Hello,

We build diffusion furnaces and need a wall-mounted speed controller for the boat loader, the slide that carries a quartz boat of wafers into the hot tube and out again. Our operators set the present speed by feel, and batches differ. We need 150 a year.

The operator must set separate in and out speeds as numbers, from 50 to 130 mm/min in steps no coarser than 2 mm/min, and start either direction or stop with a gloved fingertip, at no more than 5 N. The box must be off, worked locally, or commanded by the furnace. A pulled cable must stop the boat, and returning power must not restart it. We want no software to look after.

The loader has a four-winding stepper (12 V, 0.6 A a winding, 200 steps a turn), a 2.54 mm lead screw and normally closed end switches. Supply is 115 V AC, plus or minus 10%. Three cables come from below: a 9-way D plug (IEC 60807-3, 4-40 screws) with 24 V commands, and two 12-way 0.062 inch series connectors, a plug from the loader and a receptacle for the supply.

The frame has four tapped holes, 25.4 mm apart across and 142.5 mm up, for 1/4 inch or M6 cap screws. Space is 105 mm wide, 175 mm high and 255 mm out from the frame, with free air on both sides. One person hangs it, so 1.8 kg at most. People lean on things: allow 100 N sideways at the case's front edge, and 100 N upwards on any connector.

It works at 10 to 40 °C without a fan and is wiped with dilute isopropanol. No opening may pass a 12.5 mm ball, the earth path must be 0.1 ohm or less, and fuses must be changeable without bare mains metal in reach.

Aim for a works cost under $400, with no more than $2,000 of special tooling. Any general electronics and metalwork firm could make it, with the usual moulders, casters, machinists, platers, board houses and catalogue suppliers.

Regards,
Furnace engineering

# The design

**What the loader and the frame ask for**

1. **Speed.** One turn of the screw moves the boat 2.54 mm in 200 steps. At 2 steps/s for each count, one count is 2 / 200 × 2.54 × 60 = 1.52 mm/min. Two digits then reach 99 × 1.52 = 151 mm/min, which covers 130 in steps finer than 2.

2. **The hand on the case.** 100 N sideways at the front edge, 221 mm from the frame, puts 22.1 N·m on the mounting. The bolts are only 25.4 mm apart, so each of the four sees up to 22,100 / (2 × 25.4) = 435 N. This sizes the back of the box.

**Fitting the controls and the works into the space**

3. **Two columns of controls.** The panel carries two speed settings about 23 × 24 mm, three keys in 22 mm windows and an 18.5 mm knob. In one row they take 131 mm before any gaps, against 105 allowed. In one column they take 132.5 mm, and with 8 mm between them and at the ends 188.5 mm, against 175. In two columns they fit a panel 81.2 × 126 mm. Each speed sits level with its own start key, with STOP and the selector below.

4. **Body height from the bolts.** The box should hang closed, so the bolts go through tabs above and below the body. Washers 12 mm across on a 142.5 mm pitch leave 130.5 mm between them. The body is 130 mm high and the tabs add 12.5 mm at each end.

5. **Control board on the side wall.** The board is 164 × 104 mm, too wide for the 82 mm floor. Placed end to end behind the switches and ahead of the 50 mm deep transformer, it would bring the box to 262 mm with the knob, over the 255 limit. Stood on the right wall it overlaps both, and the total is 230 mm.

**A case without moulds or press dies**

6. **Folded aluminium.** A moulded or die-cast case would spend the $2,000 of tooling several times over for 150 boxes a year, so the case is cut and folded sheet. In 1 mm steel it would weigh about 0.5 kg more and take the product to about 1.95 kg. Aluminium 5052-H32, 1.5 mm thick, keeps it at 1.45 kg.

7. **Two walls, two plates, two covers.** A folded tray with the connectors in its floor would have to be wired at the bottom of an 82 mm wide well. Instead the front and rear plates are spot welded between flat walls, and both covers come off. The bottom cover is fitted with its connectors on the bench. Flanges of 18 mm give 15 mm of flat lap for the welds. Sheet of 1.5 mm holds only three turns of M3, so the cover screws run into clinch nuts.

8. **Doublers beside the bolts.** The hand's 22.1 N·m reaches the rear plate through walls 82 mm apart and must bend it inwards to the bolts: 22,100 / 82 × 28.3 / 2 = 3,800 N·mm at each end. If a 30 mm strip of bare sheet carried that, it would see about 340 MPa, and the sheet yields at 193. A 75 × 20 × 4 mm bar at each end brings it to 3,800 / 53 = 72 MPa in the bar alone.

9. **Air.** About 7 W is lost inside during a run. Each wall has 224 holes of 3.2 mm, 1,800 mm² in all, outside the bands that the covers overlap.

**Numbers the operator can return to**

10. **Pushwheels.** A dial with a pointer is cheaper, but it cannot be returned to the same count out of 99. Two bought two-digit pushwheel banks show the setting as figures, even with the power off. They snap into the panel.

11. **Flat keys.** Three separate push buttons would leave gaps round moving caps for the cleaning cloth to wet. One unbroken polycarbonate overlay covers all three keys. Under each, a polyester contact film 0.175 mm thick hangs in a 0.375 mm spacer, so 0.2 mm of travel closes the contact on the board behind.

12. **Selector clamped on metal.** A plastic film under a nut would creep, so the keypad layers have a 16.5 mm window and the nut bears on the front plate. The 18.5 mm knob hides the window. A peg beside the bush stops the switch from turning.

**Driving and stopping the boat**

13. **Fixed logic.** A crystal clock and decade rate multipliers turn the pushwheel code into steps, so there is no software. A direction needs a fresh command to start. STOP, OFF, power-up, a lost permit from the furnace or an open end switch clears it. The permit counts in local working too; otherwise a run started at the box would go on after the command cable was pulled.

14. **Power.** A 10 V, 25 VA transformer supplies the motor. Four Darlington transistors switch the windings, two at a time: about 1.1 V × 0.6 A × 2 = 1.3 W. They share a 60 × 40 × 6 mm bar of aluminium, with about 5,600 mm² of surface. At 11 W/m²K that gives a 21 K rise.

15. **Mains and earth.** The fuse sits in a closed block under the top cover, and its carrier draws the fuse out of the clips before a finger can reach them. Once the carrier is out, though, the live clip is within a finger's reach, so this block must still give way to a safer holder. Paint insulates the covers from the case, so each has its own bolted earth wire.

**Making 150 a year**

- Walls: turret punched, with one cluster tool for the vents. All webs between vents are 1.5 mm. One blank serves both sides.
- Plates and covers: laser cut and folded, with an inside radius of 1.5 mm. The rear plate's stud holes are drilled to size.
- Doublers: laser cut from 4 mm sheet.
- Finish: powder coat after welding, threads and earth points masked. Close-fitting switch and connector openings are cut 0.1 mm larger on each edge.
- Overlay, contact films, spacer and insulating pad: cut from stock film and sheet.
- Heat sink: sawn from flat bar, drilled, tapped and anodised.
- Control board and key board: etched FR4, 1.6 and 0.8 mm thick.
- Bought: pushwheels, selector, knob, connectors, transformer, fuse holder, transistors and fasteners.

**Putting it together**

1. Press in nuts and studs, weld the case and the cover studs, then mask and coat.
2. Bolt transformer, fuse block and earth leads to the rear plate while the case is empty and a nut driver has a straight run.
3. Laminate the keypad and bond it to the front plate.
4. Build transistors, sink and pillars onto the control board, lower it in and screw it from outside the right wall.
5. Fit selector, knob and pushwheel banks, then lay the harnesses.
6. Fit the connectors and the earth lead to the bottom cover and screw it on. Connect the top cover's earth lead and close the box.

**Check against the brief**

The model still lacks two changes named below: the fuse holder that keeps its clips out of the finger's reach, and a limit on the winding current.

- Space: met. 92.6 mm wide over the screw heads, 155 high, 230 out from the frame, within 105, 175 and 255.
- Mass: met, 1.45 kg against 1.8.
- Speed and steps: met by calculation, 1.5 to 151 mm/min in steps of 1.52. The wheels show counts, not mm/min: 33 to 85 give 50 to 130.
- Key force: to be tested. Estimates are 2.2 N in the middle and 4.3 N at 7 mm off centre; the rim will be stiffer and may pass the 5 N allowed. If it does, the spacer's windows must be widened.
- Hand on the case: to be tested. The weak spot is the thin tab between washer and doubler, at an estimated 121 MPa against 193.
- Push on a connector: to be tested, with the connectors' sprung ears. The bottom cover is estimated at 104 MPa against 193.
- Openings: met. The vents are 3.2 mm and the left wall's spare holes 4.2, against a 12.5 mm ball.
- Off, local and furnace working, and the three cables from below: met as drawn, by the three-position selector and the connectors in the bottom cover. The board's inputs are still to be tried with the furnace's 24 V commands. OFF cuts the motor, not the mains, which the furnace has to switch. Since a lost permit clears local runs too, the box works locally only while the furnace gives its permit; whether the furnace can do both is still to be confirmed.
- Wiping with isopropanol: to be tested on the overlay, the paint and the pushwheels, which have gaps round their buttons.
- 40 °C without a fan: to be tested. With the sink 21 K above the air inside, 9 K of air rise brings it to 70 °C.
- Mains plus or minus 10%: missed on paper at high mains. Estimated winding current is 0.50 to 0.63 A, and the motor is rated at 0.6, so the drive needs a current limit, still to be worked out. The thrust at low mains is to be tested. The transformer gives 2.2 A of its 2.5 A at high mains.
- Earth path: to be tested.
- Fuse access: missed on paper, and to be tested with a test finger. With the carrier out, the live clip lies about 5 mm inside a 9 mm wide opening, and the finger's tapered tip goes in further than that. Before release the block must give way to a holder that fits under the top cover and keeps its clips out of the finger's reach when it is open. Its type, place, fixing and wiring have still to be worked out.
- No software: met, as the logic is fixed and holds no program.
- No restart: provided in the logic, to be tested.
- Pulled cable: provided in the logic, to be tested. The supply cable takes the power with it, the loader cable opens the end switches' circuit, and the command cable takes away the permit, in local working too. The furnace therefore has to keep its permit on while the loader is worked at the box.
- Frame: the hole pitches are met, 25.4 and 142.5 mm, with cap screws; room for the washers isn't shown. At 12 mm across they clear the body by only 0.25 mm, so the box must be centred on its screws. The 0.07 mm coat and the covers' 0.3 mm of play on their own screws can use that up, so the covers must be held inwards while they are screwed on, or the washers be smaller. Hexagon heads leave no room for a socket, and the lower two screws need a ball-end key past the connectors.
- Cost and tooling: not costed; both have to be priced against $400 and $2,000 before release. Sheet without press dies, one wall blank and catalogue switches serve them; the vents' cluster tool and any cutting dies for the films count as special tooling.
- Cover fit: the covers have 1.0 mm of play over the walls, 0.72 after four coats of 0.07. Tolerances can use 0.66, so the bends need checking.

design.py (build123d, millimetres) builds the pieces and their assembly, and ends with product, the parts list, where each made piece names the folder of its shop programs. Its other words: bodies: what moves as one, the first standing still; joins: how the copies of a body hold; joints: a tree, each at 0 in the pose drawn; after: joints that move first; holds_by: the pair that keeps a setting, or hand, or load; flexible: thin and springy; order: each copy with the way it comes from, and how far; show: about six seconds of the product at work; stands: false if it is held, hung or bolted down; mounted: what a wall, door or bench holds; along: threaded on before the wire is fixed; flexes: a piece that bends as the hinge; part_of: the larger machine; yearly: how many are made in a year; spec: the ratings, loads, sizes and flows of such a product; harnesses: wires and cables with their ends, holds and runs, cut to length. Part 1 of 2:

FILE: design.py
"""Furnace boat loader speed controller: a wall box that runs the loader's stepper in and out at two set speeds."""
from math import degrees

from build123d import *


# Case
WIDTH, DEPTH, HEIGHT = 89, 221, 130
SHEET, BEND_R, CORNER_R = 1.5, 1.5, 1.5
COVER_L, COVER_FLANGE = 219, 13
COAT, COVER_GAP = 0.1, 0.5  # room for the powder on an edge, and for powder and bends between cover and wall
WALL_H = 124.5
PLATE_FLANGE, RELIEF = 18, 2  # spot-welded laps and their bend reliefs
REAR_LAP_H = 118
TAB_W, TAB_H = 81.5, 12.5
DOUBLER_L, DOUBLER_W, DOUBLER_T, DOUBLER_HOLE = 75, 20, 4, 4.3
BOLT_HOLE, BOLT_PITCH = 7.1, 25.4  # for 1/4 inch or M6 socket cap screws, washers to 12 across; a ball-end key passes the connectors
SCREW_SPAN, SCREW_DROP = 151, 7.8
POST_SPAN = 76
M3_CLEAR, M3_CLINCH = 3.6, 4.2
VENT_D, VENT_PITCH, VENT_RISE, VENT_COLUMNS, VENT_ROWS = 3.2, 4.7, 4.07, 14, 16
MID = TAB_H + HEIGHT / 2
WALL_X = WIDTH / 2 - SHEET - COVER_GAP
INSIDE_X = WALL_X - SHEET

# Front panel, from its middle
SETBACK = 5.5
BANKS = [(-16.5, 40.6), (-16.5, 2.6)]
KEYS = [(19, y) for y in (BANKS[0][1], BANKS[1][1], -29.4)]
SELECTOR = (BANKS[0][0], -40.6)
KEY, KEY_R, KEY_WINDOW = 19.6, 1.5, 22
OVERLAY_T, SPACER_T, KEY_T, KEY_BOARD_T = 0.25, 0.375, 0.175, 0.8  # stock films of the membrane keypad, and its board
KEY_VENTS, KEY_VENT_D = [(x, y + (KEY + KEY_WINDOW) / 4) for x, y in KEYS], 3
KEY_HEADER, HEADER_WINDOW = (-8, -19), (24, 11)
KEYPAD_W, KEYPAD_H = 81.2, 126
KEYPAD_T = KEY_BOARD_T + SPACER_T + OVERLAY_T
PANEL_T = KEYPAD_T + SHEET
KEY_TRAVEL = SPACER_T - KEY_T
KEY_BEND = degrees(KEY_TRAVEL / KEY)

# Pushwheel switches
DIGIT_W, CAP_W, CAP_R, BEZEL_H = 7.62, 4, 1, 24
BUTTON_W, BUTTON_H, BUTTON_Y, BUTTON_TRAVEL, BUTTON_FLOOR = 4.6, 2, 7, 2, -0.3
BANK_CUT_W, BANK_CUT_H, DIGIT_H, DIGIT_DEPTH, DIGIT_TAIL = 20.6, 21.3, 21, 24, 8
CATCH, CATCH_W, CATCH_SLOT = 0.6, 2.4, 3.4
WHEEL_R, WHEEL_Z, STACK_PEG_Y, STACK_PEG_Z = 8, -6, 7, -20

# Selector and knob
BUSH_D, BUSH_PITCH, BUSH_L, BUSH_HOLE, NUT_WINDOW = 9.525, 0.794, 6.35, 9.8, 16.5  # 3/8-32 UNEF
SHAFT_D, SHAFT_FLAT, SHAFT_L = 6.35, 2.4, 14.3  # 1/4 inch control shaft
SELECTOR_DEPTH, LUG_RING, LUG_L, PEG_X, PEG_D, PEG_HOLE, DETENT = 13, 8, 5, 9.5, 3, 3.3, 30
KNOB_D, KNOB_TIP_D, KNOB_H, KNOB_GAP = 18.5, 17.5, 14, 0.6
BAR_W, SKIRT_H, BAR_ROOT_R, BAR_EDGE_R = 8.8, 4, 4, 0.8
LINE_W, LINE_DEPTH = 1, 0.3
KNOB_BORE, KNOB_BORE_L, RECESS_D, RECESS_L, BUSH_BORE, BUSH_BORE_L = 6.4, 11.5, 15.4, 2.5, 10.4, 3.5
INSERT_D, INSERT_FLATS = 15, 7.6
SET_SCREW_D, SET_SCREW_PITCH, SET_SCREW_L, SET_SCREW_Z = 3, 0.5, 5, 7.5

# Connectors in the bottom cover, from its middle
D_SOCKET, LOADER_SOCKET, SUPPLY_PLUG = (8.5, 43), (-20.5, 43), (-20.5, 81.2)
JACK_SPAN, JACK_HOLE, JACK_D, JACK_PITCH = 25, 3.1, 2.845, 0.635  # DE-9 to IEC 60807-3, posts 4-40 UNC
D_FLANGE_T, D_DEPTH = 2, 9
D_WAYS = {n: (-1.42, (n - 3) * 2.77) if n < 6 else (1.42, (n - 7.5) * 2.77) for n in range(1, 10)}
WAY_PITCH, HOUSING_BACK, HOUSING_GRIP = 3.68, 10, 1.9  # 0.062 inch pin-and-socket series, 3 x 4 ways
D_CUTOUT, LOADER_CUTOUT, SUPPLY_CUTOUT = (20.6, 11.4, 3), (14.3, 20), (15.6, 23.2)
WAYS = {1 + row + 3 * column: ((1 - row) * WAY_PITCH, (1.5 - column) * WAY_PITCH) for column in range(4) for row in range(3)}
PLUG_WAYS = {n: (-x, y) for n, (x, y) in WAYS.items()}  # way 1 lies on the polarised side
RIB_X, RIB_R = 6.2, 0.85
SUPPLY_PINS = (3, 2, 1, 4, 8, 11)  # live, neutral, two earths, and the loader's home contact passed on to the furnace

# Control board and heat sink, from the board's middle with x toward the front
BOARD_L, BOARD_H, BOARD_T, BOARD_HOLE, STANDOFF = 164, 104, 1.6, 3.2, 10
SINK_AT, SINK_L, SINK_H, SINK_BASE, SINK_SCREW_SPAN = (-32, 14), 60, 40, 6, 30
DRIVER_PITCH, DRIVER_HOLE_Z, DRIVER_LEAD_X, DRIVER_TAB, PAD_T = 15, 18, 2.7, 1.3, 0.5
DRIVERS = [(i - 1.5) * DRIVER_PITCH for i in range(4)]
SINK_TAP_L, PIN_PITCH = 9, 2.54
BOARD_SCREWS = [(i * SCREW_SPAN / 2, j * POST_SPAN / 2) for i in (-1, 1) for j in (-1, 1)]
SINK_SCREWS = [(SINK_AT[0] + SINK_BASE / 2, SINK_AT[1] + side * SINK_SCREW_SPAN / 2) for side in (-1, 1)]
DRIVER_LEADS = [(SINK_AT[0] - PAD_T - DRIVER_LEAD_X, SINK_AT[1] - offset) for offset in DRIVERS]

# Mains parts, from the rear plate's middle
TRANSFORMER, FOOT_SPAN, FOOT_T = (-7.5, 0), 71.4, 1
FOOT_STUDS = [(TRANSFORMER[0], TRANSFORMER[1] + side * FOOT_SPAN / 2) for side in (-1, 1)]
COIL_W, COIL_H, COIL_Z, COIL_LEAD_X, COIL_LEAD_PITCH = 48, 36, 25, 20, 12
FUSE_BLOCK_L, FUSE_BLOCK_H, FUSE_BLOCK_D, FUSE_EAR, FUSE_X, FUSE_LEAD_X, FUSE_PEG_X = 34, 12, 16, 3, -23, 14, -30  # x from its stud
DOUBLER_Y, INNER_STUD_X, OUTER_STUD_X = (WALL_H - DOUBLER_W) / 2, 6, 24
FUSE_BLOCK, EARTH_STUD = (INNER_STUD_X, DOUBLER_Y), (OUTER_STUD_X, -DOUBLER_Y)
BOND_STUDS = [(INNER_STUD_X, -DOUBLER_Y), (OUTER_STUD_X, DOUBLER_Y)]
STUD_D, STUD_HOLES = 4, [*FOOT_STUDS, EARTH_STUD, *BOND_STUDS, FUSE_BLOCK]
RING_T, WASHER_T, M4_NUT_H = 0.8, 0.5, 3.2
RING_Z = WASHER_T + M4_NUT_H
TIE_MOUNT = (-INSIDE_X, 157, 100)

# Earth studs inside the covers
BOND_X, BOND_Y, STUD_FLANGE = -6, 115, 1

UP = (Align.CENTER, Align.CENTER, Align.MIN)
DOWN = (Align.CENTER, Align.CENTER, Align.MAX)


def channel(width, length, flange):
    """Sheet on z = 0 with a flange folded up at each side."""
    with BuildPart() as part:
        with BuildSketch(Plane.XZ):
            with Locations((0, flange)):
                RectangleRounded(width, 2 * flange, BEND_R + SHEET)
                RectangleRounded(width - 2 * SHEET, 2 * (flange - SHEET), BEND_R, mode=Mode.SUBTRACT)
        extrude(amount=length / 2, both=True)
        split(bisect_by=Plane.XY.offset(flange), keep=Keep.BOTTOM)
        fillet(part.edges().filter_by(Axis.X).group_by(Axis.Z)[-1], CORNER_R)
    return part.part


def make_side_wall():
    # Both walls are one blank: the right one's four inner holes take the screws of the board's standoffs
    with BuildPart() as wall:
        with BuildSketch():
            Rectangle(DEPTH, WALL_H)
            for span in (POST_SPAN, HEIGHT - 2 * SCREW_DROP):
                with GridLocations(SCREW_SPAN, span, 2, 2):
                    Circle(M3_CLINCH / 2, mode=Mode.SUBTRACT)
            with Locations((-VENT_PITCH / 4, VENT_RISE / 2), (VENT_PITCH / 4, -VENT_RISE / 2)):
                with GridLocations(VENT_PITCH, 2 * VENT_RISE, VENT_COLUMNS, VENT_ROWS // 2):
                    Circle(VENT_D / 2, mode=Mode.SUBTRACT)
        extrude(amount=SHEET)
    return wall.part


def make_front_plate():
    with BuildPart() as plate:
        add(channel(2 * INSIDE_X, WALL_H, PLATE_FLANGE), rotation=(0, 180, 0))
        with BuildSketch():
            with Locations(*BANKS):
                Rectangle(BANK_CUT_W + 2 * COAT, BANK_CUT_H + 2 * COAT)
            with Locations(SELECTOR):
                Circle(BUSH_HOLE / 2 + COAT)
            with Locations((SELECTOR[0] + PEG_X, SELECTOR[1])):  # the selector's peg
                Circle(PEG_HOLE / 2 + COAT)
            with Locations(*KEY_VENTS):  # air from under the keys
                Circle(KEY_VENT_D / 2)
            with Locations(KEY_HEADER):
                RectangleRounded(*HEADER_WINDOW, CORNER_R)
        extrude(amount=-SHEET, mode=Mode.SUBTRACT)
    return plate.part


def make_rear_plate():
    with BuildPart() as plate:
        with BuildSketch():
            RectangleRounded(TAB_W, HEIGHT + 2 * TAB_H, CORNER_R)
            Rectangle(TAB_W, REAR_LAP_H, mode=Mode.SUBTRACT)
        extrude(amount=SHEET)
        add(channel(2 * INSIDE_X, REAR_LAP_H, PLATE_FLANGE))
        with BuildSketch():
            with GridLocations(2 * INSIDE_X, REAR_LAP_H + RELIEF, 2, 2):
                SlotCenterToCenter(2 * (BEND_R + SHEET), RELIEF)
            with GridLocations(BOLT_PITCH, HEIGHT + TAB_H, 2, 2):
                Circle(BOLT_HOLE / 2)
            with Locations(*STUD_HOLES):  # flush-head studs
                Circle(STUD_D / 2)
        extrude(amount=SHEET, mode=Mode.SUBTRACT)
    return plate.part


def make_doubler():
    # Stiffens the thin rear plate from wall to wall. Two studs locate it for welding; the third hole takes the fuse block's peg
    with BuildPart() as doubler:
        with BuildSketch():
            RectangleRounded(DOUBLER_L, DOUBLER_W, CORNER_R)
            with Locations((INNER_STUD_X, 0), (OUTER_STUD_X, 0), (INNER_STUD_X + FUSE_PEG_X, 0)):
                Circle(DOUBLER_HOLE / 2, mode=Mode.SUBTRACT)
        extrude(amount=DOUBLER_T)
    return doubler.part


def make_top_cover():
    with BuildPart() as cover:
        with Locations((0, (COVER_L - DEPTH) / 2)):
            add(channel(WIDTH, COVER_L, COVER_FLANGE))
        with BuildSketch(Plane.YZ):
            with Locations((-SCREW_SPAN / 2, SCREW_DROP), (SCREW_SPAN / 2, SCREW_DROP)):
                Circle(M3_CLEAR / 2 + COAT)
        extrude(amount=WIDTH, both=True, mode=Mode.SUBTRACT)
    return cover.part


def d_outline(length, width, radius):
    """The 10 degree D of IEC 60807-3, its long side toward -x."""
    with BuildSketch() as outline:
        Trapezoid(length, width, 80, rotation=-90)
        fillet(outline.vertices(), radius)
    return outline.sketch


def make_bottom_cover():
    with BuildPart() as cover:
        add(make_top_cover())
        with BuildSketch():
            with Locations(D_SOCKET):
                add(d_outline(*D_CUTOUT))
                with GridLocations(0, JACK_SPAN, 1, 2):
                    Circle(JACK_HOLE / 2 + COAT)
            for at, (width, length) in ((LOADER_SOCKET, LOADER_CUTOUT), (SUPPLY_PLUG, SUPPLY_CUTOUT)):
                with Locations(at):
                    Rectangle(width + 2 * COAT, length + 2 * COAT)
        extrude(amount=SHEET, mode=Mode.SUBTRACT)
    return cover.part


def keypad_layer(thickness):
    with BuildPart() as layer:
        with BuildSketch():
            RectangleRounded(KEYPAD_W, KEYPAD_H, 1)
            with Locations(*BANKS):
                Rectangle(2 * DIGIT_W, BANK_CUT_H, mode=Mode.SUBTRACT)
                with GridLocations(BANK_CUT_W - CATCH_SLOT, 0, 2, 1):  # room for the end caps' catches
                    RectangleRounded(CATCH_SLOT, BANK_CUT_H + 2 * (COAT + CATCH), 0.5, mode=Mode.SUBTRACT)
            with Locations(SELECTOR):  # the selector's washer and nut bear on the front plate
                Circle(NUT_WINDOW / 2, mode=Mode.SUBTRACT)
        extrude(amount=thickness)
    return layer.part


def make_overlay():
    # One unbroken film seals the keys from the front; the fields and legends on its back are left off
    return keypad_layer(OVERLAY_T)


def make_key_spacer():
    with BuildPart() as spacer:
        add(keypad_layer(SPACER_T))
        with BuildSketch():
            with Locations(*KEYS):
                RectangleRounded(KEY_WINDOW, KEY_WINDOW, KEY_R)
        extrude(amount=SPACER_T, mode=Mode.SUBTRACT)
    return spacer.part


def make_key():
    # Contact film bonded to the overlay: wherever it is pressed, the silver ink on its back bridges the board's combs
    with BuildPart() as key:
        with BuildSketch():
            RectangleRounded(KEY, KEY, KEY_R)
        extrude(amount=KEY_T)
    return key.part


def make_key_board():
    return keypad_layer(KEY_BOARD_T)


def make_control_board():
    with BuildPart() as board:
        with BuildSketch():
            RectangleRounded(BOARD_L, BOARD_H, 2)
            with Locations(*BOARD_SCREWS, *SINK_SCREWS):
                Circle(BOARD_HOLE / 2, mode=Mode.SUBTRACT)
            with Locations(*DRIVER_LEADS), GridLocations(0, PIN_PITCH, 1, 3):
                Circle(0.55, mode=Mode.SUBTRACT)
        extrude(amount=BOARD_T)
    return board.part


def make_heat_sink():
    with BuildPart() as sink:  # stock flat bar
        with BuildSketch(Plane.XZ):
            Rectangle(SINK_BASE, SINK_H, align=Align.MIN)
        extrude(amount=SINK_L / 2, both=True)
        with GridLocations(0, SINK_SCREW_SPAN, 1, 2), Locations((SINK_BASE / 2, 0)):  # M3, for the board
            Cylinder(1.5, SINK_TAP_L, align=UP, mode=Mode.SUBTRACT)
        with BuildSketch(Plane.YZ):  # M3, for the transistors
            with Locations(*[(y, DRIVER_HOLE_Z) for y in DRIVERS]):
                Circle(1.5)
        extrude(amount=SINK_BASE, mode=Mode.SUBTRACT)
    return sink.part


def make_insulating_pad():
    with BuildPart() as pad:
        with BuildSketch():
            with Locations((0, -5)):
                RectangleRounded(SINK_L, 20, 1)
            with Locations(*[(x, 0) for x in DRIVERS]):
                Circle(1.6, mode=Mode.SUBTRACT)
        extrude(amount=PAD_T)
    return pad.part


# Bought parts


def bezel(width):
    """The arched front of the pushwheel series."""
    with BuildPart() as part:
        with BuildSketch(Plane.YZ):
            with BuildLine():
                Polyline((-BEZEL_H / 2, 1.5), (-BEZEL_H / 2, 0), (BEZEL_H / 2, 0), (BEZEL_H / 2, 1.5))
                ThreePointArc((BEZEL_H / 2, 1.5), (0, 3), (-BEZEL_H / 2, 1.5))
            make_face()
        extrude(amount=width / 2, both=True)
    return part.part


def stack_peg(x, side):
    """Modules and end caps press together by a peg and a socket in each cheek."""
    return Location((x, side * STACK_PEG_Y, STACK_PEG_Z), (0, 90, 0)) * Pos(0, 0, -2) * make_round(2, 4)


def make_pushwheel_case():
    with BuildPart() as case:
        add(bezel(DIGIT_W))
        chamfer(case.edges().filter_by(GeomType.CIRCLE), 0.2)
        Box(DIGIT_W, DIGIT_H, DIGIT_DEPTH, align=DOWN)
        Box(1, 15, DIGIT_DEPTH + DIGIT_TAIL, align=DOWN)  # five solder terminals
        with Locations(Location((0, 0, WHEEL_Z), (0, 90, 0))):
            Cylinder(WHEEL_R + 0.1, 5.4, mode=Mode.SUBTRACT)
            Cylinder(1.5, 5.4)
        Box(5, 7, 4, align=UP, mode=Mode.SUBTRACT)  # window
        with Locations((0, 0, 2.5)):
            Box(6.6, 9, 1, align=UP, mode=Mode.SUBTRACT)
        with Locations((0, -BUTTON_Y, BUTTON_FLOOR), (0, BUTTON_Y, BUTTON_FLOOR)):
            Box(BUTTON_W + 0.1, BUTTON_H + 0.1, 4, align=UP, mode=Mode.SUBTRACT)
        for side in (-1, 1):
            add(stack_peg(side * DIGIT_W / 2, side))
            add(stack_peg(side * DIGIT_W / 2, -side), mode=Mode.SUBTRACT)
    return case.part


def make_number_wheel():
    with BuildPart() as wheel:
        with BuildSketch(Plane.YZ):
            RegularPolygon(WHEEL_R, 10)
            Circle(1.55, mode=Mode.SUBTRACT)
        extrude(amount=2.6, both=True)
    return wheel.part


def make_pushwheel_button():
    with BuildPart() as button:
        Box(BUTTON_W, BUTTON_H, 4, align=UP)
        fillet(button.edges().group_by(Axis.Z)[-1], 0.5)
    return button.part


def make_end_cap():
    edge = BANK_CUT_H / 2 + COAT
    with BuildPart() as cap:
        add(bezel(CAP_W))
        fillet(cap.faces().sort_by(Axis.X)[-1].edges().sort_by(Axis.Z)[1:], CAP_R)
        with BuildSketch(Plane.YZ.offset(-CAP_W / 2)):  # cheek with two spring catches, sloped to take up the panel's tolerance
            Polygon((0, 0), (0, -DIGIT_DEPTH), (DIGIT_H / 2, -DIGIT_DEPTH), (DIGIT_H / 2, -12), (edge + CATCH, -0.45 - PANEL_T), (edge - 0.4, 0.3 - PANEL_T),
                    (edge - 1.3, -16), (edge - 2.3, -16), (edge - 2.3, 0.8 - PANEL_T), (DIGIT_H / 2, 0.8 - PANEL_T), (DIGIT_H / 2, 0), align=None)
            mirror(about=Plane.YZ)
        extrude(amount=CATCH_W)
        add(stack_peg(-CAP_W / 2, -1))
        add(stack_peg(-CAP_W / 2, 1), mode=Mode.SUBTRACT)
    return cap.part


def make_selector():
    with BuildPart() as body:
        Cylinder(12, SELECTOR_DEPTH, align=DOWN)
        Cylinder(BUSH_D / 2, BUSH_L, align=UP)
        with Locations((PEG_X, 0)):
            Cylinder(PEG_D / 2, 1.3, align=UP)
        with PolarLocations(LUG_RING, 4):
            Box(0.5, 2, SELECTOR_DEPTH + LUG_L, align=DOWN)
        Cylinder(SHAFT_D / 2 + 0.05, 2 * BUSH_L, mode=Mode.SUBTRACT)
    return body.part


def make_selector_shaft():
    with BuildPart() as shaft:
        with Locations((0, 0, SHAFT_L)):
            Cylinder(SHAFT_D / 2, SHAFT_L + BUSH_L, align=DOWN)
        with Locations((0, -SHAFT_FLAT - 1, SHAFT_L)):
            Box(SHAFT_D, 2, 7, align=DOWN, mode=Mode.SUBTRACT)
    return shaft.part


def insert_blank():
    with BuildPart() as blank:  # its flats key it in the moulding
        with BuildSketch(Plane.XY.offset(BUSH_BORE_L)):
            Circle(INSERT_D / 2)
            Rectangle(INSERT_FLATS, INSERT_D, mode=Mode.INTERSECT)
        extrude(amount=KNOB_BORE_L - BUSH_BORE_L)
    return blank.part


def make_knob_insert():
    with BuildPart() as insert:
        add(insert_blank())
        Cylinder(KNOB_BORE / 2, KNOB_H, align=UP, mode=Mode.SUBTRACT)
        with Locations(Location((0, 0, SET_SCREW_Z), (90, 0, 0))):
            Cylinder(SET_SCREW_D / 2, KNOB_D, align=UP, mode=Mode.SUBTRACT)
    return insert.part


def make_knob():
    with BuildPart() as knob:
        Cone(KNOB_D / 2, KNOB_TIP_D / 2, KNOB_H, rotation=(0, 0, 90), align=UP)
        with BuildSketch(Plane.XZ):  # finger hollows
            with Locations(*[(side * (BAR_W + KNOB_D) / 2, SKIRT_H + KNOB_H) for side in (-1, 1)]):
                RectangleRounded(KNOB_D, 2 * KNOB_H, BAR_ROOT_R)
        extrude(amount=KNOB_D, both=True, mode=Mode.SUBTRACT)
        rim = knob.faces().filter_by(GeomType.CONE).edges().filter_by(lambda edge: abs(edge.center().X) > LINE_W and edge.center().Z > SKIRT_H / 2)
        fillet(rim + knob.edges().group_by(Axis.Z)[-1], BAR_EDGE_R)
        with BuildSketch(Plane.XY.offset(KNOB_H)):  # pointer line on the face
            SlotCenterPoint((0, KNOB_D / 4), (0, 0), LINE_W)
        extrude(amount=-LINE_DEPTH, mode=Mode.SUBTRACT)
        with BuildSketch(Plane.YZ):  # and down the nose
            Polygon((KNOB_D / 2 - LINE_DEPTH, 0), (KNOB_D, 0), (KNOB_D, KNOB_H), (KNOB_TIP_D / 2 - LINE_DEPTH, KNOB_H), align=None)
        extrude(amount=LINE_W / 2, both=True, mode=Mode.SUBTRACT)
        Cylinder(RECESS_D / 2, RECESS_L, align=UP, mode=Mode.SUBTRACT)
        Cylinder(BUSH_BORE / 2, BUSH_BORE_L, align=UP, mode=Mode.SUBTRACT)
        add(insert_blank(), mode=Mode.SUBTRACT)
        with Locations(Location((0, 0, SET_SCREW_Z), (90, 0, 0))):
            Cylinder(M3_CLEAR / 2, KNOB_D, align=UP, mode=Mode.SUBTRACT)
    return knob.part


def housing(width, length, reach, cutout):
    """A 12-way panel housing: stops behind the sheet, sprung ears in front of it, and a bore for each contact."""
    edge = cutout[1] / 2
    with BuildPart() as part:
        with BuildSketch(Plane.YZ):
            Polygon((length / 2 - 0.9, -8), (length / 2, -8), (edge + 0.8, -1), (edge + 0.8, 0), (edge - 0.1, 0), (edge - 0.1, -1), align=None)
            Polygon((0, 0.5), (edge - 0.1, 0.5), (edge - 0.1, HOUSING_GRIP), (edge + 1.5, HOUSING_GRIP), (edge + 1.5, 3.4), (0, 3.4), align=None)
            mirror(about=Plane.YZ)
        extrude(amount=5, both=True)
        with BuildSketch(Plane.XY.offset(-reach)):
            RectangleRounded(width, length, 0.6)
        extrude(amount=reach + HOUSING_BACK)
        with Locations(*WAYS.values()):
            Hole(1.1)
    return part.part


def make_loader_socket():
    with BuildPart() as socket:
        add(housing(2 * RIB_X, 16, 10, LOADER_CUTOUT))
        with Locations((RIB_X, -WAY_PITCH), (RIB_X, WAY_PITCH)):  # polarising ribs
            Cylinder(RIB_R, 2 * HOUSING_BACK)
    return socket.part


def make_loader_contacts():
    with BuildPart() as sockets:
        with Locations(*WAYS.values()):
            Cylinder(1.1, 9, align=DOWN)
            Cylinder(0.79, 9, align=DOWN, mode=Mode.SUBTRACT)
            Cylinder(1.1, HOUSING_BACK, align=UP)
    return sockets.part


def make_supply_plug():
    with BuildPart() as plug:
        add(housing(15.3, 19.5, 11, SUPPLY_CUTOUT))
        with Locations((0, 0, -2)):
            Box(2 * RIB_X + 0.3, 16.6, 11, align=DOWN, mode=Mode.SUBTRACT)
            with Locations((-RIB_X, -WAY_PITCH), (-RIB_X, WAY_PITCH)):  # grooves for the ribs of the series' receptacle
                Cylinder(RIB_R + 0.15, 11, align=DOWN, mode=Mode.SUBTRACT)
        with Locations((0, 0, -3)):  # latch windows
            Box(16, 3, 3, align=DOWN, mode=Mode.SUBTRACT)
    return plug.part


def make_supply_pins():
    with BuildPart() as pins:
        with Locations(*[PLUG_WAYS[n] for n in SUPPLY_PINS]):
            Cylinder(0.79, 9, align=DOWN)
            Cylinder(1.1, HOUSING_BACK, align=UP)
        fillet(pins.edges().group_by(Axis.Z)[0], 0.6)
    return pins.part


def make_d_socket():
    with BuildPart() as socket:
        with BuildSketch():
            RectangleRounded(12.5, 30.8, 1)
            with GridLocations(0, JACK_SPAN, 1, 2):
                Circle(JACK_HOLE / 2, mode=Mode.SUBTRACT)
        extrude(amount=D_FLANGE_T)
        with BuildSketch():
            add(d_outline(17, 7.9, 2.4))
        extrude(amount=6, both=True)
        with Locations(*D_WAYS.values()):
            Cylinder(0.55, 6, align=DOWN, mode=Mode.SUBTRACT)
            Cylinder(0.8, D_DEPTH, align=UP)  # solder cups
    return socket.part


def make_transformer():
    with BuildPart() as transformer:  # EI 57 core in a channel frame
        Box(28, 59, 2 * COIL_Z, align=UP)
        with BuildSketch():
            RectangleRounded(20, 83, 3)
            with GridLocations(0, FOOT_SPAN, 1, 2):
                Circle(2.4, mode=Mode.SUBTRACT)
        extrude(amount=FOOT_T)
        with BuildSketch(Plane.YZ):
            with Locations((0, COIL_Z)):
                RectangleRounded(COIL_H, COIL_H, 5)
        extrude(amount=COIL_W / 2, both=True)
    return transformer.part


def make_fuse_block():
    with BuildPart() as block:  # closed all round, with an ear for its stud and a peg against turning
        Box(FUSE_BLOCK_H, FUSE_BLOCK_H, FUSE_EAR, align=UP)
        Hole(2.2)
        with Locations((FUSE_PEG_X, 0)):
            Cylinder(STUD_D / 2, FUSE_EAR, align=DOWN)
        with Locations((FUSE_X, 0, FUSE_BLOCK_D / 2)):
            Box(FUSE_BLOCK_L, FUSE_BLOCK_H, FUSE_BLOCK_D)
            with Locations((0, 2)):
                Box(24, FUSE_BLOCK_H, 9, mode=Mode.SUBTRACT)
            with Locations((-8, -1.7), (8, -1.7)):  # clips for a 5 x 20 link to IEC 60127
                Box(4, 6, 6)
            Cylinder(2.6, 20, rotation=(0, 90, 0), mode=Mode.SUBTRACT)
    return block.part


def make_fuse_carrier():
    with BuildPart() as carrier:  # shuts the block, and draws the link out of its clips before a finger can reach it
        with Locations((0, FUSE_BLOCK_H / 2 + 1)):
            Box(30, 2, FUSE_BLOCK_D)
        with Locations((0, 2.7)):
            Box(9, 8, 8.8)
        Cylinder(2.3, 20, rotation=(0, 90, 0), mode=Mode.SUBTRACT)
    return carrier.part


def make_fuse():
    with BuildPart() as fuse:
        Cylinder(2.3, 20)
        with Locations((0, 0, -7.5), (0, 0, 7.5)):
            Cylinder(2.6, 5)
    return fuse.part


def make_transistor():
    with BuildPart() as transistor:  # TO-220, from the hole in its tab
        with Locations((0, -5)):
            Box(10, 15.6, DRIVER_TAB, align=UP)
        with Locations((0, -8.3)):
            Box(10, 9, 4.5, align=UP)
        with Locations((0, -16, DRIVER_LEAD_X)), GridLocations(PIN_PITCH, 0, 3, 1):
            Box(0.7, 10, 0.5)
        Hole(1.85)
    return transistor.part


def make_insulating_bush():
    with BuildPart() as bush:
        Cylinder(3, 1, align=UP)
        Cylinder(1.8, DRIVER_TAB, align=DOWN)
        Hole(1.55)
    return bush.part


def make_tie_mount():
    with BuildPart() as mount:
        Box(19, 19, 1.5, align=UP)
        Box(8, 5, 4.5, align=UP)
        with Locations((0, 0, 1.5)):
            Box(4.5, 5, 1.8, align=UP, mode=Mode.SUBTRACT)
    return mount.part


def make_cover_stud():
    with BuildPart() as stud:  # ISO 13918 PT M4x12, which leaves no mark outside
        Cylinder(2.75, STUD_FLANGE, align=UP)
        Cylinder(STUD_D / 2, 12, align=UP)
    return stud.part


def make_cover_screw():
    with BuildPart() as screw:  # ISO 1580 M3x6
        Cylinder(2.8, 1.8, align=UP)
        fillet(screw.edges().sort_by(Axis.Z)[-1], 1.1)
        with Locations((0, 0, 1.8)):
            Box(0.8, 6, 1.8, mode=Mode.SUBTRACT)
        Cylinder(1.5, 6, align=DOWN)
    return screw.part


def make_cap_screw():
    with BuildPart() as screw:  # ISO 4762 M3x8
        Cylinder(2.75, 3, align=UP)
        Cylinder(1.5, 8, align=DOWN)
        with BuildSketch(Plane.XY.offset(3)):
            RegularPolygon(1.25, 6, major_radius=False)
        extrude(amount=-1.5, mode=Mode.SUBTRACT)
    return screw.part


def make_clinch_nut():
    with BuildPart() as nut:
        Cylinder(3.15, 1.5, align=UP)
        Cylinder(M3_CLINCH / 2, 0.9, align=DOWN)
        Hole(1.5)
    return nut.part


def make_nut(thread, flats, height):
    with BuildPart() as nut:
        with BuildSketch():
            RegularPolygon(flats / 2, 6, major_radius=False)
            Circle(thread / 2, mode=Mode.SUBTRACT)
        extrude(amount=height)
    return nut.part


def make_jack_post():
    with BuildPart() as post:
        add(make_nut(JACK_D, 4.75, 4.8))
        with Locations((0, 0, 0.8)):
            Cylinder(JACK_D / 2, 8.7, align=DOWN)
    return post.part


def make_round(diameter, length, bore=0, align=UP):
    # Studs, washers and the set screw, without their flush heads, teeth, waves and socket
    with BuildPart() as part:
        Cylinder(diameter / 2, length, align=align)
        if bore:
            Hole(bore / 2)
    return part.part

# Places
PANEL = Location((0, SETBACK + KEYPAD_T, MID), (90, 0, 0))
FACE = PANEL * Pos(0, 0, KEYPAD_T)
REAR = Location((0, DEPTH, MID), (90, 0, 0))
REAR_IN = REAR * Pos(0, 0, SHEET)
BLOCK = REAR_IN * Pos(*FUSE_BLOCK, DOUBLER_T)
FUSE = BLOCK * Pos(FUSE_X, 0, FUSE_BLOCK_D / 2)
FLOOR = Location((0, DEPTH / 2, TAB_H))
RIGHT = Plane((WALL_X, DEPTH / 2, MID), x_dir=(0, -1, 0), z_dir=(-1, 0, 0)).location
BOARD = RIGHT * Pos(0, 0, SHEET + STANDOFF)
SINK = BOARD * Pos(*SINK_AT, BOARD_T)
SINK_FACE = SINK * Plane((0, 0, DRIVER_HOLE_Z), x_dir=(0, -1, 0), z_dir=(-1, 0, 0)).location
SHOULDER = PANEL * Pos(*SELECTOR, -SHEET)
KNOB = FACE * Pos(*SELECTOR, KNOB_GAP)
KEY_PLACES = [FACE * Pos(*at, -OVERLAY_T - KEY_T) for at in KEYS]
DIGITS = [FACE * Pos(x + side * DIGIT_W / 2, y) for x, y in BANKS for side in (-1, 1)]
JACKS = [FLOOR * Pos(D_SOCKET[0], D_SOCKET[1] + side * JACK_SPAN / 2) for side in (-1, 1)]
COVER_SCREWS = [Location((side * WIDTH / 2, (DEPTH + end * SCREW_SPAN) / 2, MID + level * (HEIGHT / 2 - SCREW_DROP)), (0, side * 90, 0))
                for side in (1, -1) for level in (-1, 1) for end in (-1, 1)]
FRAME_SEATS = [REAR_IN * Pos(*at, FOOT_T) for at in FOOT_STUDS]
FLIP = Rot(180, 0, 0)
COVER_STUDS = [Pos(BOND_X, BOND_Y, TAB_H + SHEET), Pos(BOND_X, BOND_Y, TAB_H + HEIGHT - SHEET) * FLIP]
EARTH_POSTS = [REAR_IN * Pos(*at, DOUBLER_T) for at in (EARTH_STUD, *BOND_STUDS)] + [at * Pos(0, 0, STUD_FLANGE) for at in COVER_STUDS]
# Each ring lug lies between two nuts; on the earth stud a third nut holds the loader's lug over the supply's
EARTH_SEATS = [at * Pos(0, 0, layer * (RING_Z + RING_T)) for layer, posts in enumerate((EARTH_POSTS, EARTH_POSTS, EARTH_POSTS[:1])) for at in posts]
BOARD_SEATS = [BOARD * Pos(*at, BOARD_T) for at in BOARD_SCREWS] + [RIGHT * Pos(*at) * FLIP for at in BOARD_SCREWS]
SINK_SEATS = [BOARD * Pos(*at) * FLIP for at in SINK_SCREWS]
DRIVER_SEATS = [SINK_FACE * Pos(x, 0, PAD_T + DRIVER_TAB + 1) for x in DRIVERS]
BLOCK_SEAT = BLOCK * Pos(0, 0, FUSE_EAR)
ON_WASHER = Pos(0, 0, WASHER_T)

if __name__ == "__main__":
    wall, cap_screw, m4_nut = make_side_wall(), make_cap_screw(), make_nut(4, 7, M4_NUT_H)
    assembly = Compound(children=[
        RIGHT * wall,  # Side wall-1
        RIGHT * Pos(0, 0, WALL_X + INSIDE_X) * wall,  # Side wall-2
        PANEL * make_front_plate(),  # Front plate-1
        REAR * make_rear_plate(),  # Rear plate-1
        *[REAR_IN * Pos(0, y) * make_doubler() for y in (DOUBLER_Y, -DOUBLER_Y)],  # Doubler
        FLOOR * make_bottom_cover(),  # Bottom cover-1
        FLOOR * Location((0, 0, HEIGHT), (0, 180, 0)) * make_top_cover(),  # Top cover-1
        *[at * make_cover_screw() for at in COVER_SCREWS],  # Cover screw
        *[at * Pos(0, 0, INSIDE_X - WIDTH / 2) * FLIP * make_clinch_nut() for at in COVER_SCREWS],  # Clinch nut
        PANEL * make_key_board(),  # Key board-1
        PANEL * Pos(0, 0, KEY_BOARD_T) * make_key_spacer(),  # Key spacer-1
        *[at * make_key() for at in KEY_PLACES],  # Key
        FACE * Pos(0, 0, -OVERLAY_T) * make_overlay(),  # Overlay-1
        *[at * make_pushwheel_case() for at in DIGITS],  # Pushwheel case
        *[at * Pos(0, 0, WHEEL_Z) * make_number_wheel() for at in DIGITS],  # Number wheel
        *[at * Pos(0, y, BUTTON_FLOOR + BUTTON_TRAVEL) * make_pushwheel_button() for at in DIGITS for y in (BUTTON_Y, -BUTTON_Y)],  # Pushwheel button
        *[FACE * Pos(*at) * Rot(0, 0, turn) * Pos(DIGIT_W + CAP_W / 2, 0) * make_end_cap() for at in BANKS for turn in (0, 180)],  # End cap
        SHOULDER * make_selector(),  # Selector-1
        SHOULDER * make_selector_shaft(),  # Selector shaft-1
        PANEL * Pos(*SELECTOR) * make_round(12.7, WASHER_T, BUSH_HOLE),  # Selector washer-1
        PANEL * Pos(*SELECTOR, WASHER_T) * make_nut(BUSH_D, 12.7, 2.3),  # Selector nut-1
        KNOB * make_knob(),  # Knob-1
        KNOB * make_knob_insert(),  # Knob insert-1
        KNOB * Location((0, -SHAFT_FLAT - SET_SCREW_L, SET_SCREW_Z), (90, 0, 0)) * make_round(SET_SCREW_D, SET_SCREW_L, align=DOWN),  # Set screw-1
        *[RIGHT * Pos(*at, SHEET) * make_nut(3, 5.5, STANDOFF) for at in BOARD_SCREWS],  # Standoff
        BOARD * make_control_board(),  # Control board-1
        *[at * ON_WASHER * make_cover_screw() for at in BOARD_SEATS],  # Board screw
        SINK * make_heat_sink(),  # Heat sink-1
        *[at * ON_WASHER * cap_screw for at in SINK_SEATS],  # Sink screw
        SINK_FACE * make_insulating_pad(),  # Insulating pad-1
        *[SINK_FACE * Pos(x, 0, PAD_T) * make_transistor() for x in DRIVERS],  # Transistor
        *[SINK_FACE * Pos(x, 0, PAD_T + DRIVER_TAB) * make_insulating_bush() for x in DRIVERS],  # Insulating bush
        *[at * ON_WASHER * cap_screw for at in DRIVER_SEATS],  # Transistor screw
        *[at * make_round(7, WASHER_T, 3.2) for at in DRIVER_SEATS + SINK_SEATS + BOARD_SEATS],  # Wave washer
        REAR_IN * Pos(*TRANSFORMER) * make_transformer(),  # Transformer-1
        *[REAR * Pos(*at) * make_round(STUD_D, 8) for at in FOOT_STUDS],  # Frame stud
        *[at * ON_WASHER * m4_nut for at in FRAME_SEATS],  # Frame nut
        REAR * Pos(*EARTH_STUD) * make_round(STUD_D, 20),  # Earth stud-1
        *[REAR * Pos(*at) * make_round(STUD_D, 15) for at in BOND_STUDS],  # Bond stud
        *[at * make_cover_stud() for at in COVER_STUDS],  # Cover stud
        *[at * ON_WASHER * m4_nut for at in EARTH_SEATS],  # Earth nut
        *[at * make_round(8, WASHER_T, 4.3) for at in [*EARTH_SEATS, *FRAME_SEATS, BLOCK_SEAT]],  # Lock washer
        BLOCK * make_fuse_block(),  # Fuse block-1
        REAR * Pos(*FUSE_BLOCK) * make_round(STUD_D, 15),  # Block stud-1
        BLOCK_SEAT * ON_WASHER * m4_nut,  # Block nut-1
        FUSE * Rot(0, 90, 0) * make_fuse(),  # Fuse-1
        FUSE * make_fuse_carrier(),  # Fuse carrier-1
        Location(TIE_MOUNT, (0, 90, 0)) * make_tie_mount(),  # Tie mount-1
        FLOOR * Pos(*LOADER_SOCKET) * make_loader_socket(),  # Loader socket-1
        FLOOR * Pos(*LOADER_SOCKET) * make_loader_contacts(),  # Loader contacts-1
        FLOOR * Pos(*SUPPLY_PLUG) * make_supply_plug(),  # Supply plug-1
        FLOOR * Pos(*SUPPLY_PLUG) * make_supply_pins(),  # Supply pins-1
        FLOOR * Pos(*D_SOCKET, SHEET) * make_d_socket(),  # D socket-1
        *[at * FLIP * make_jack_post() for at in JACKS],  # Jack post
        *[at * Pos(0, 0, SHEET + D_FLANGE_T) * make_nut(JACK_D, 4.75, 3.2) for at in JACKS],  # Jack nut
    ])


def copies(name, last, first=1):
    return [f"{name}-{n}" for n in range(first, last + 1)]


def earth_nuts(*numbers):
    return [f"{name}-{n}" for n in numbers for name in ("Lock washer", "Earth nut")]


def thread(male, d, pitch, start, end):
    return [{"male": male, "d": d, "pitch": pitch, "from": [0, 0, start], "to": [0, 0, end]}]


def point(place, *at):
    return list((place * Pos(*at)).position)


def put(names, way, travel):
    return {"put": names, "from": way, "travel": travel}


def header(ref):
    return {"board": "Control board-1", "ref": ref}


def terminals(copy, by, out, place, spots):
    """The end of a harness on a bought unit's lugs or contacts."""
    pins = {str(name): point(place, *at) for name, at in spots.items()}
    return {"on": copy, "by": by, "at": [sum(axis) / len(pins) for axis in zip(*pins.values())], "out": out, "pins": pins}


def contacts(copy, ways):
    at, spots = {"Loader contacts-1": (LOADER_SOCKET, WAYS), "Supply pins-1": (SUPPLY_PLUG, PLUG_WAYS)}[copy]
    return terminals(copy, "ferrule", ABOVE, FLOOR * Pos(*at, HOUSING_BACK), {n: spots[n] for n in ways})  # crimped into the housing's own contacts


def coil_leads(side, *leads):
    """Primary left, secondary right."""
    return terminals("Transformer-1", "lead", ABOVE, REAR_IN * Pos(*TRANSFORMER),
                     {n: (side * COIL_LEAD_X, COIL_H / 2, COIL_Z + (n - 1.5) * COIL_LEAD_PITCH) for n in leads})


def fuse_lead(side):
    return terminals("Fuse block-1", "lead", FRONT, FUSE, {1: (side * FUSE_LEAD_X, 0, FUSE_BLOCK_D / 2)})


def ring(stud, nut, out):
    """A tinned ring lug that lies on the earth nut of this number."""
    seat = EARTH_SEATS[nut - 1]
    return {"on": stud, "by": "ring M4", "at": point(seat, 0, 0, RING_Z), "out": out, "row": list(seat.z_axis.direction)}


def sleeved(*runs):
    """A second insulation for mains wires and their neighbours."""
    return [{"via": run, "cover": "sleeve"} for run in runs]


def speed_harness(bank, way):
    """The OUT housing has one way more, with a peg in it, so the two can't change places."""
    lines = ["", 1, 2, 4, 8]
    tails = {digit: terminals(f"Pushwheel case-{2 * bank + k + 1}", "solder", BACK, DIGITS[2 * bank + k],
                              {n + 1: (0, (n - 2) * PIN_PITCH, -DIGIT_DEPTH - DIGIT_TAIL) for n in range(5)}) for k, digit in enumerate("TU")}
    return {"name": f"{way} speed", "after": WIRED_AFTER, "ends": {"board": header(f"J{bank + 3}"), **tails},
            "runs": [["board", 80, "T"], ["board", 70, "U"]],
            "wires": [[f"{way}_{digit}{line}" if line else f"RUN_{way}", f"board.{(5 + bank) * k + n + 1}", f"{digit}.{n + 1}", f"AWG26 {COLOURS[n]}", 0.002]
                      for k, digit in enumerate("UT") for n, line in enumerate(lines)]}


def signal_harness(name, ref, far_end, run, nets):
    return {"name": name, "after": WIRED_AFTER, "ends": {"board": header(ref), "far": far_end}, "runs": [["board", *run, "far"]],
            "wires": [[net, f"board.{n + 1}", f"far.{n + 1}", f"AWG26 {COLOURS[n]}", 0.01] for n, net in enumerate(nets.split()) if net != "-"]}


COLOURS, WIRED_AFTER = ("brown", "red", "orange", "yellow", "violet", "grey"), "@bank 2"
EARTH_WIRE = "AWG20 green-yellow"
FRONT, BACK, LEFTWARD, RIGHTWARD, ABOVE, BELOW = [0, -1, 0], [0, 1, 0], [-1, 0, 0], [1, 0, 0], [0, 0, 1], [0, 0, -1]
REAR_STUDS = [*copies("Frame stud", 2), "Earth stud-1", *copies("Bond stud", 2), "Block stud-1"]
CASE = {"material": "aluminium 5052-H32", "finish": "#588db3 paint"}
PUSHWHEEL = {"bought": "BCD pushwheel switch 7.62 x 24, 10 positions, 5 N, 50 V 0.1 A", "material": "PC", "finish": "black plastic"}
ROTARY = {"bought": "rotary switch, 1 pole, 3 positions at 30 degrees, 0.09 N m, 3/8-32 bush, solder lugs"}
OUTLET = {"bought": "panel receptacle 12-way with crimp sockets, 0.062 inch series, 5 A"}
INLET = {"bought": "polarised panel plug 12-way with 6 crimp pins, 0.062 inch series, 250 V 5 A"}
BAR_KNOB = {"bought": "moulded bar knob 18.5 x 14 with pointer line and brass insert, 1/4 inch shaft"}

product = {
    "name": "Furnace boat loader speed controller",
    "yearly": 150,
    "part_of": "diffusion furnace boat loader",
    "stands": False,
    "mounted": ["Rear plate-1"],
    "pieces": {
        "Side wall": {"folder": "side_wall", **CASE},
        "Front plate": {"folder": "front_plate", **CASE},
        "Rear plate": {"folder": "rear_plate", **CASE},
        "Doubler": {"folder": "doubler", **CASE},
        "Bottom cover": {"folder": "bottom_cover", **CASE},
        "Top cover": {"folder": "top_cover", **CASE},
        "Key board": {"folder": "key_board", "material": "FR4", "finish": "white plastic"},
        "Key spacer": {"folder": "key_spacer", "material": "PC", "finish": "#bfab8c plastic"},
        "Key": {"folder": "key", "material": "PET", "finish": "white plastic", "flexible": True},
        "Overlay": {"folder": "overlay", "material": "PC", "finish": "clear", "flexible": True},
        "Control board": {"folder": "control_board", "material": "FR4", "finish": "green plastic"},
        "Heat sink": {"folder": "heat_sink", "material": "aluminium 6063-T6", "finish": "black anodised aluminium"},
        "Insulating pad": {"folder": "insulating_pad", "material": "silicone", "finish": "grey rubber"},
        # A bought unit stands under its chief material
        "Knob": {**BAR_KNOB, "material": "ABS", "finish": "black plastic", "grams": 1.2},
        "Knob insert": {**BAR_KNOB, "material": "brass", "finish": "brass", "grams": 5, "threads": [
            {"male": False, "d": SET_SCREW_D, "pitch": SET_SCREW_PITCH, "from": [0, -INSERT_D / 2, SET_SCREW_Z], "to": [0, -KNOB_BORE / 2, SET_SCREW_Z]}]},
        "Pushwheel case": {**PUSHWHEEL, "grams": 4},
        "Number wheel": {**PUSHWHEEL, "grams": 1},
        "Pushwheel button": {**PUSHWHEEL, "material": "acetal (POM)", "grams": 0.1},
        "End cap": {"bought": "snap-in end cap for 24 mm pushwheels", "material": "PC", "finish": "black plastic", "grams": 2},
        "Selector": {**ROTARY, "material": "zinc", "finish": "zinc", "grams": 16, "threads": thread(True, BUSH_D, BUSH_PITCH, 0, BUSH_L)},
        "Selector shaft": {**ROTARY, "material": "steel", "finish": "zinc steel", "grams": 5},
        "Selector nut": {**ROTARY, "material": "brass", "finish": "nickel plated", "grams": 1.3, "threads": thread(False, BUSH_D, BUSH_PITCH, 0, 2.3)},
        "Selector washer": {"bought": "internal tooth lock washer for a 3/8 inch bush", "material": "spring steel", "finish": "zinc steel", "grams": 0.2},
        "Transistor": {"bought": "Darlington transistor TIP120, TO-220, 60 V 5 A", "material": "epoxy", "finish": "black plastic", "grams": 2},
        "Insulating bush": {"bought": "TO-220 insulating shoulder washer M3", "material": "PPS-GF40", "finish": "white plastic", "grams": 0.1},
        "Transformer": {"bought": "chassis transformer 115 V to 10 V, 25 VA, with thermal fuse and insulated leads", "material": "steel", "finish": "zinc steel", "grams": 600},
        "Fuse block": {"bought": "touch-proof fuse holder 5 x 20 with insulated leads, chassis mount, 250 V 6.3 A", "material": "PBT-GF30 V0", "finish": "black plastic", "grams": 8},
        "Fuse carrier": {"bought": "pull-out carrier cap for a 5 x 20 holder", "material": "PC V0", "finish": "black plastic", "grams": 2},
        "Fuse": {"bought": "fuse 5 x 20, T 0.315 A 250 V", "material": "glass", "finish": "nickel plated", "grams": 1},
        "Cover stud": {"bought": "weld stud M4 x 12, ISO 13918 PT, AlMg3", "material": "aluminium 5052-H32", "finish": "aluminium", "grams": 0.4, "threads": thread(True, STUD_D, 0.7, STUD_FLANGE, 12)},
        "Tie mount": {"bought": "adhesive cable tie mount 19 x 19", "material": "PA6", "finish": "white plastic", "grams": 1},
        "Loader socket": {**OUTLET, "material": "PA6", "finish": "#f3e6c4 plastic", "grams": 4},
        "Loader contacts": {**OUTLET, "material": "brass", "finish": "tinned", "grams": 2},
        "Supply plug": {**INLET, "material": "PA6", "finish": "#f3e6c4 plastic", "grams": 4},
        "Supply pins": {**INLET, "material": "brass", "finish": "tinned", "grams": 1.2},
        "D socket": {"bought": "D-sub socket DE-9, all plastic, solder cups", "material": "PBT-GF30 V0", "finish": "black plastic", "grams": 5},
        "Jack post": {"bought": "D-sub jack post 4-40 UNC x 7.9", "material": "brass", "finish": "brass", "grams": 1, "threads": thread(True, JACK_D, JACK_PITCH, 0, -7.9)},
        "Jack nut": {"bought": "nylon-insert nut 4-40 UNC, small pattern", "material": "steel", "finish": "zinc steel", "grams": 0.3, "threads": thread(False, JACK_D, JACK_PITCH, 0, 3.2)},
        **{name: {"bought": "slotted pan head screw ISO 1580 M3x6", "material": "steel", "finish": "nickel plated", "grams": 0.6, "threads": thread(True, 3, 0.5, 0, -6)}
           for name in ("Cover screw", "Board screw")},
        **{name: {"bought": "ISO4762 M3x8"} for name in ("Sink screw", "Transistor screw")},
        "Set screw": {"bought": "ISO4026 M3x5"},
        "Clinch nut": {"bought": "CLINCH M3"},
        "Standoff": {"bought": "hexagon pillar M3 x 10, tapped through, 5.5 across flats", "material": "brass", "finish": "nickel plated", "grams": 1.8, "threads": thread(False, 3, 0.5, 0, STANDOFF)},
        "Frame stud": {"bought": "STUD M4x8"},
        "Earth stud": {"bought": "STUD M4x20"},
        **{name: {"bought": "STUD M4x15"} for name in ("Bond stud", "Block stud")},
        "Lock washer": {"bought": "toothed lock washer DIN 6797 A 4.3", "material": "spring steel", "finish": "zinc steel", "grams": 0.1},
        "Wave washer": {"bought": "DIN137 M3"},
        **{name: {"bought": "ISO4032 M4"} for name in ("Frame nut", "Earth nut", "Block nut")},
    },
    "bodies": {
        "case": ["Rear plate-1"],
        "knob": ["Knob-1", "Knob insert-1", "Selector shaft-1", "Set screw-1"],
        **{f"key {n}": [f"Key-{n}"] for n in (1, 2, 3)},
        **{f"wheel {n}": [f"Number wheel-{n}"] for n in range(1, 5)},
        **{f"button {n}": [f"Pushwheel button-{n}"] for n in range(1, 9)},
    },
    "joins": [
        *[[plate, wall, "weld"] for plate in ("Front plate-1", "Rear plate-1") for wall in copies("Side wall", 2)],  # spot welds, three a lap
        *[[doubler, "Rear plate-1", "weld"] for doubler in copies("Doubler", 2)],  # spot welds, four in a row
        ["Cover stud-1", "Bottom cover-1", "weld"], ["Cover stud-2", "Top cover-1", "weld"],  # stud welds
        # Nuts and studs are clinched: the sheet flows into an undercut of each shank
        *[[nut, "Side wall-1", "press"] for nut in copies("Clinch nut", 4)],
        *[[nut, "Side wall-2", "press"] for nut in copies("Clinch nut", 8, 5)],
        *[[stud, "Rear plate-1", "press"] for stud in REAR_STUDS],
        # Adhesive film, drawn without its 0.05 a layer
        ["Key board-1", "Front plate-1", "glue"], ["Key spacer-1", "Key board-1", "glue"], ["Overlay-1", "Key spacer-1", "glue"],
        *[[key, "Overlay-1", "glue"] for key in copies("Key", 3)],
        ["Tie mount-1", "Side wall-2", "glue"],
        *[[f"Pushwheel case-{n}", f"Pushwheel case-{n + 1}", "press"] for n in (1, 3)],  # the series' own pegs, drawn without interference
        *[[f"Pushwheel case-{n}", f"End cap-{cap}", "press"] for n, cap in enumerate((2, 1, 4, 3), 1)],
        *[[cap, "Front plate-1", "snap"] for cap in copies("End cap", 4)],
        ["Loader socket-1", "Bottom cover-1", "snap"], ["Supply plug-1", "Bottom cover-1", "snap"],
        ["Fuse-1", "Fuse carrier-1", "snap"], ["Fuse-1", "Fuse block-1", "snap"],
        *[[transistor, "Control board-1", "solder"] for transistor in copies("Transistor", 4)],
    ],
    "joints": [
        {"name": "mode", "type": "hinge", "on": "case", "moves": "knob", "at": point(KNOB), "axis": BACK, "range": [-DETENT, DETENT],
         "holds_by": ["Selector-1", "Selector shaft-1"]},
        # Overlay and key dish together under the finger by KEY_TRAVEL, anywhere in the spacer's window, and spring back; here the film bends about one edge
        *[{"name": name, "type": "hinge", "on": "case", "moves": f"key {n}", "at": point(KEY_PLACES[n - 1], -KEY / 2, 0, KEY_T / 2), "axis": ABOVE,
           "range": [0, KEY_BEND], "flexes": f"Key-{n}"} for n, name in enumerate(("in", "out", "stop"), 1)],
        # In each module a pawl turns the wheel 36 degrees a push and a spring returns the button; here they are separate joints
        *[{"name": f"digit {n}", "type": "hinge", "on": "case", "moves": f"wheel {n}", "at": point(at, 0, 0, WHEEL_Z), "axis": RIGHTWARD,
           "holds_by": [f"Pushwheel case-{n}", f"Number wheel-{n}"]} for n, at in enumerate(DIGITS, 1)],
        *[{"name": f"push {n}", "type": "slide", "on": "case", "moves": f"button {n}", "at": point(DIGITS[(n - 1) // 2], 0, BUTTON_Y if n % 2 else -BUTTON_Y),
           "axis": BACK, "range": [0, BUTTON_TRAVEL]} for n in range(1, 9)],
    ],
    "order": [
        {"put": ["Side wall-1"]}, put(copies("Clinch nut", 4), LEFTWARD, 10),
        {"group": "back", "steps": [{"put": ["Rear plate-1"]}, put(REAR_STUDS, BACK, 25), put(copies("Doubler", 2), FRONT, 25)]},
        put(["@back"], BACK, 30), put(["Front plate-1"], FRONT, 40),
        {"group": "left", "steps": [{"put": ["Side wall-2"]}, put(copies("Clinch nut", 8, 5), RIGHTWARD, 10)]},
        put(["@left"], LEFTWARD, 20),  # the case is welded in a fixture and coated here, and each cover once its stud is welded on
        # The case is still empty, so a nut driver stands straight on each stud
        {"put": ["Transformer-1"], "path": [[0, -22, 0], [0, 0, -HEIGHT]]},
        *[{"put": [name], "path": [[0, -20, 0], [0, 0, -50]]} for name in ("Lock washer-12", "Frame nut-1")],
        *[{"put": [name], "path": [[0, -20, 0], [0, 0, 50]]}
          for name in ("Lock washer-13", "Frame nut-2", "Fuse block-1", "Lock washer-14", "Block nut-1", *earth_nuts(3, 8))],
        *[{"put": [name], "path": [[0, -20, 0], [0, 0, -50]]} for name in earth_nuts(2, 7, 1, 6, 11)],
        {"group": "link", "steps": [{"put": ["Fuse carrier-1"]}, put(["Fuse-1"], BELOW, 10)]},
        put(["@link"], ABOVE, 35),
        {"put": ["Tie mount-1"], "path": [[5, 0, 0], [0, 0, HEIGHT]]},
        # The keypad's layers are laid up, and laid on the front plate, over two plugs in the pushwheel windows
        {"group": "film", "steps": [{"put": ["Overlay-1"]}, put(copies("Key", 3), BACK, 10)]},
        {"group": "keypad", "steps": [{"put": ["Key board-1"]}, put(["Key spacer-1"], FRONT, 10), put(["@film"], FRONT, 10)]},
        put(["@keypad"], FRONT, 30),
        {"group": "driver", "steps": [{"put": ["Heat sink-1"]}, put(["Insulating pad-1"], BACK, 10), put(copies("Transistor", 4), BACK, 10),
                                      put(copies("Insulating bush", 4), BACK, 10), put(copies("Wave washer", 4), BACK, 10),
                                      put(copies("Transistor screw", 4), BACK, 15)]},
        {"group": "board", "steps": [{"put": ["Control board-1"]}, put(["@driver"], LEFTWARD, 40),
                                     put(copies("Wave washer", 6, 5), RIGHTWARD, 10), put(copies("Sink screw", 2), RIGHTWARD, 15),
                                     put(copies("Standoff", 4), RIGHTWARD, 15), put(copies("Wave washer", 10, 7), LEFTWARD, 45),
                                     put(copies("Board screw", 4), LEFTWARD, 50)]},
        {"put": ["@board"], "path": [[-2, 0, 0], [0, 0, HEIGHT]]},
        put(copies("Wave washer", 14, 11), RIGHTWARD, 10), put(copies("Board screw", 8, 5), RIGHTWARD, 10),
        {"put": ["Selector-1", "Selector shaft-1"], "path": [[0, 25, 0], [0, 0, -50]]},
        put(["Selector washer-1"], FRONT, 20), put(["Selector nut-1"], FRONT, 20), put(["Knob-1", "Knob insert-1"], FRONT, 20), put(["Set screw-1"], BELOW, 30),
        *[step for bank in (1, 2) for step in (
            {"group": f"bank {bank}", "steps": [
                {"put": [f"End cap-{2 * bank}"]},
                *[put([f"Pushwheel case-{n}", f"Number wheel-{n}", *copies("Pushwheel button", 2 * n, 2 * n - 1)], RIGHTWARD, 15) for n in (2 * bank - 1, 2 * bank)],
                put([f"End cap-{2 * bank - 1}"], RIGHTWARD, 15)]},
            put([f"@bank {bank}"], FRONT, 45))],
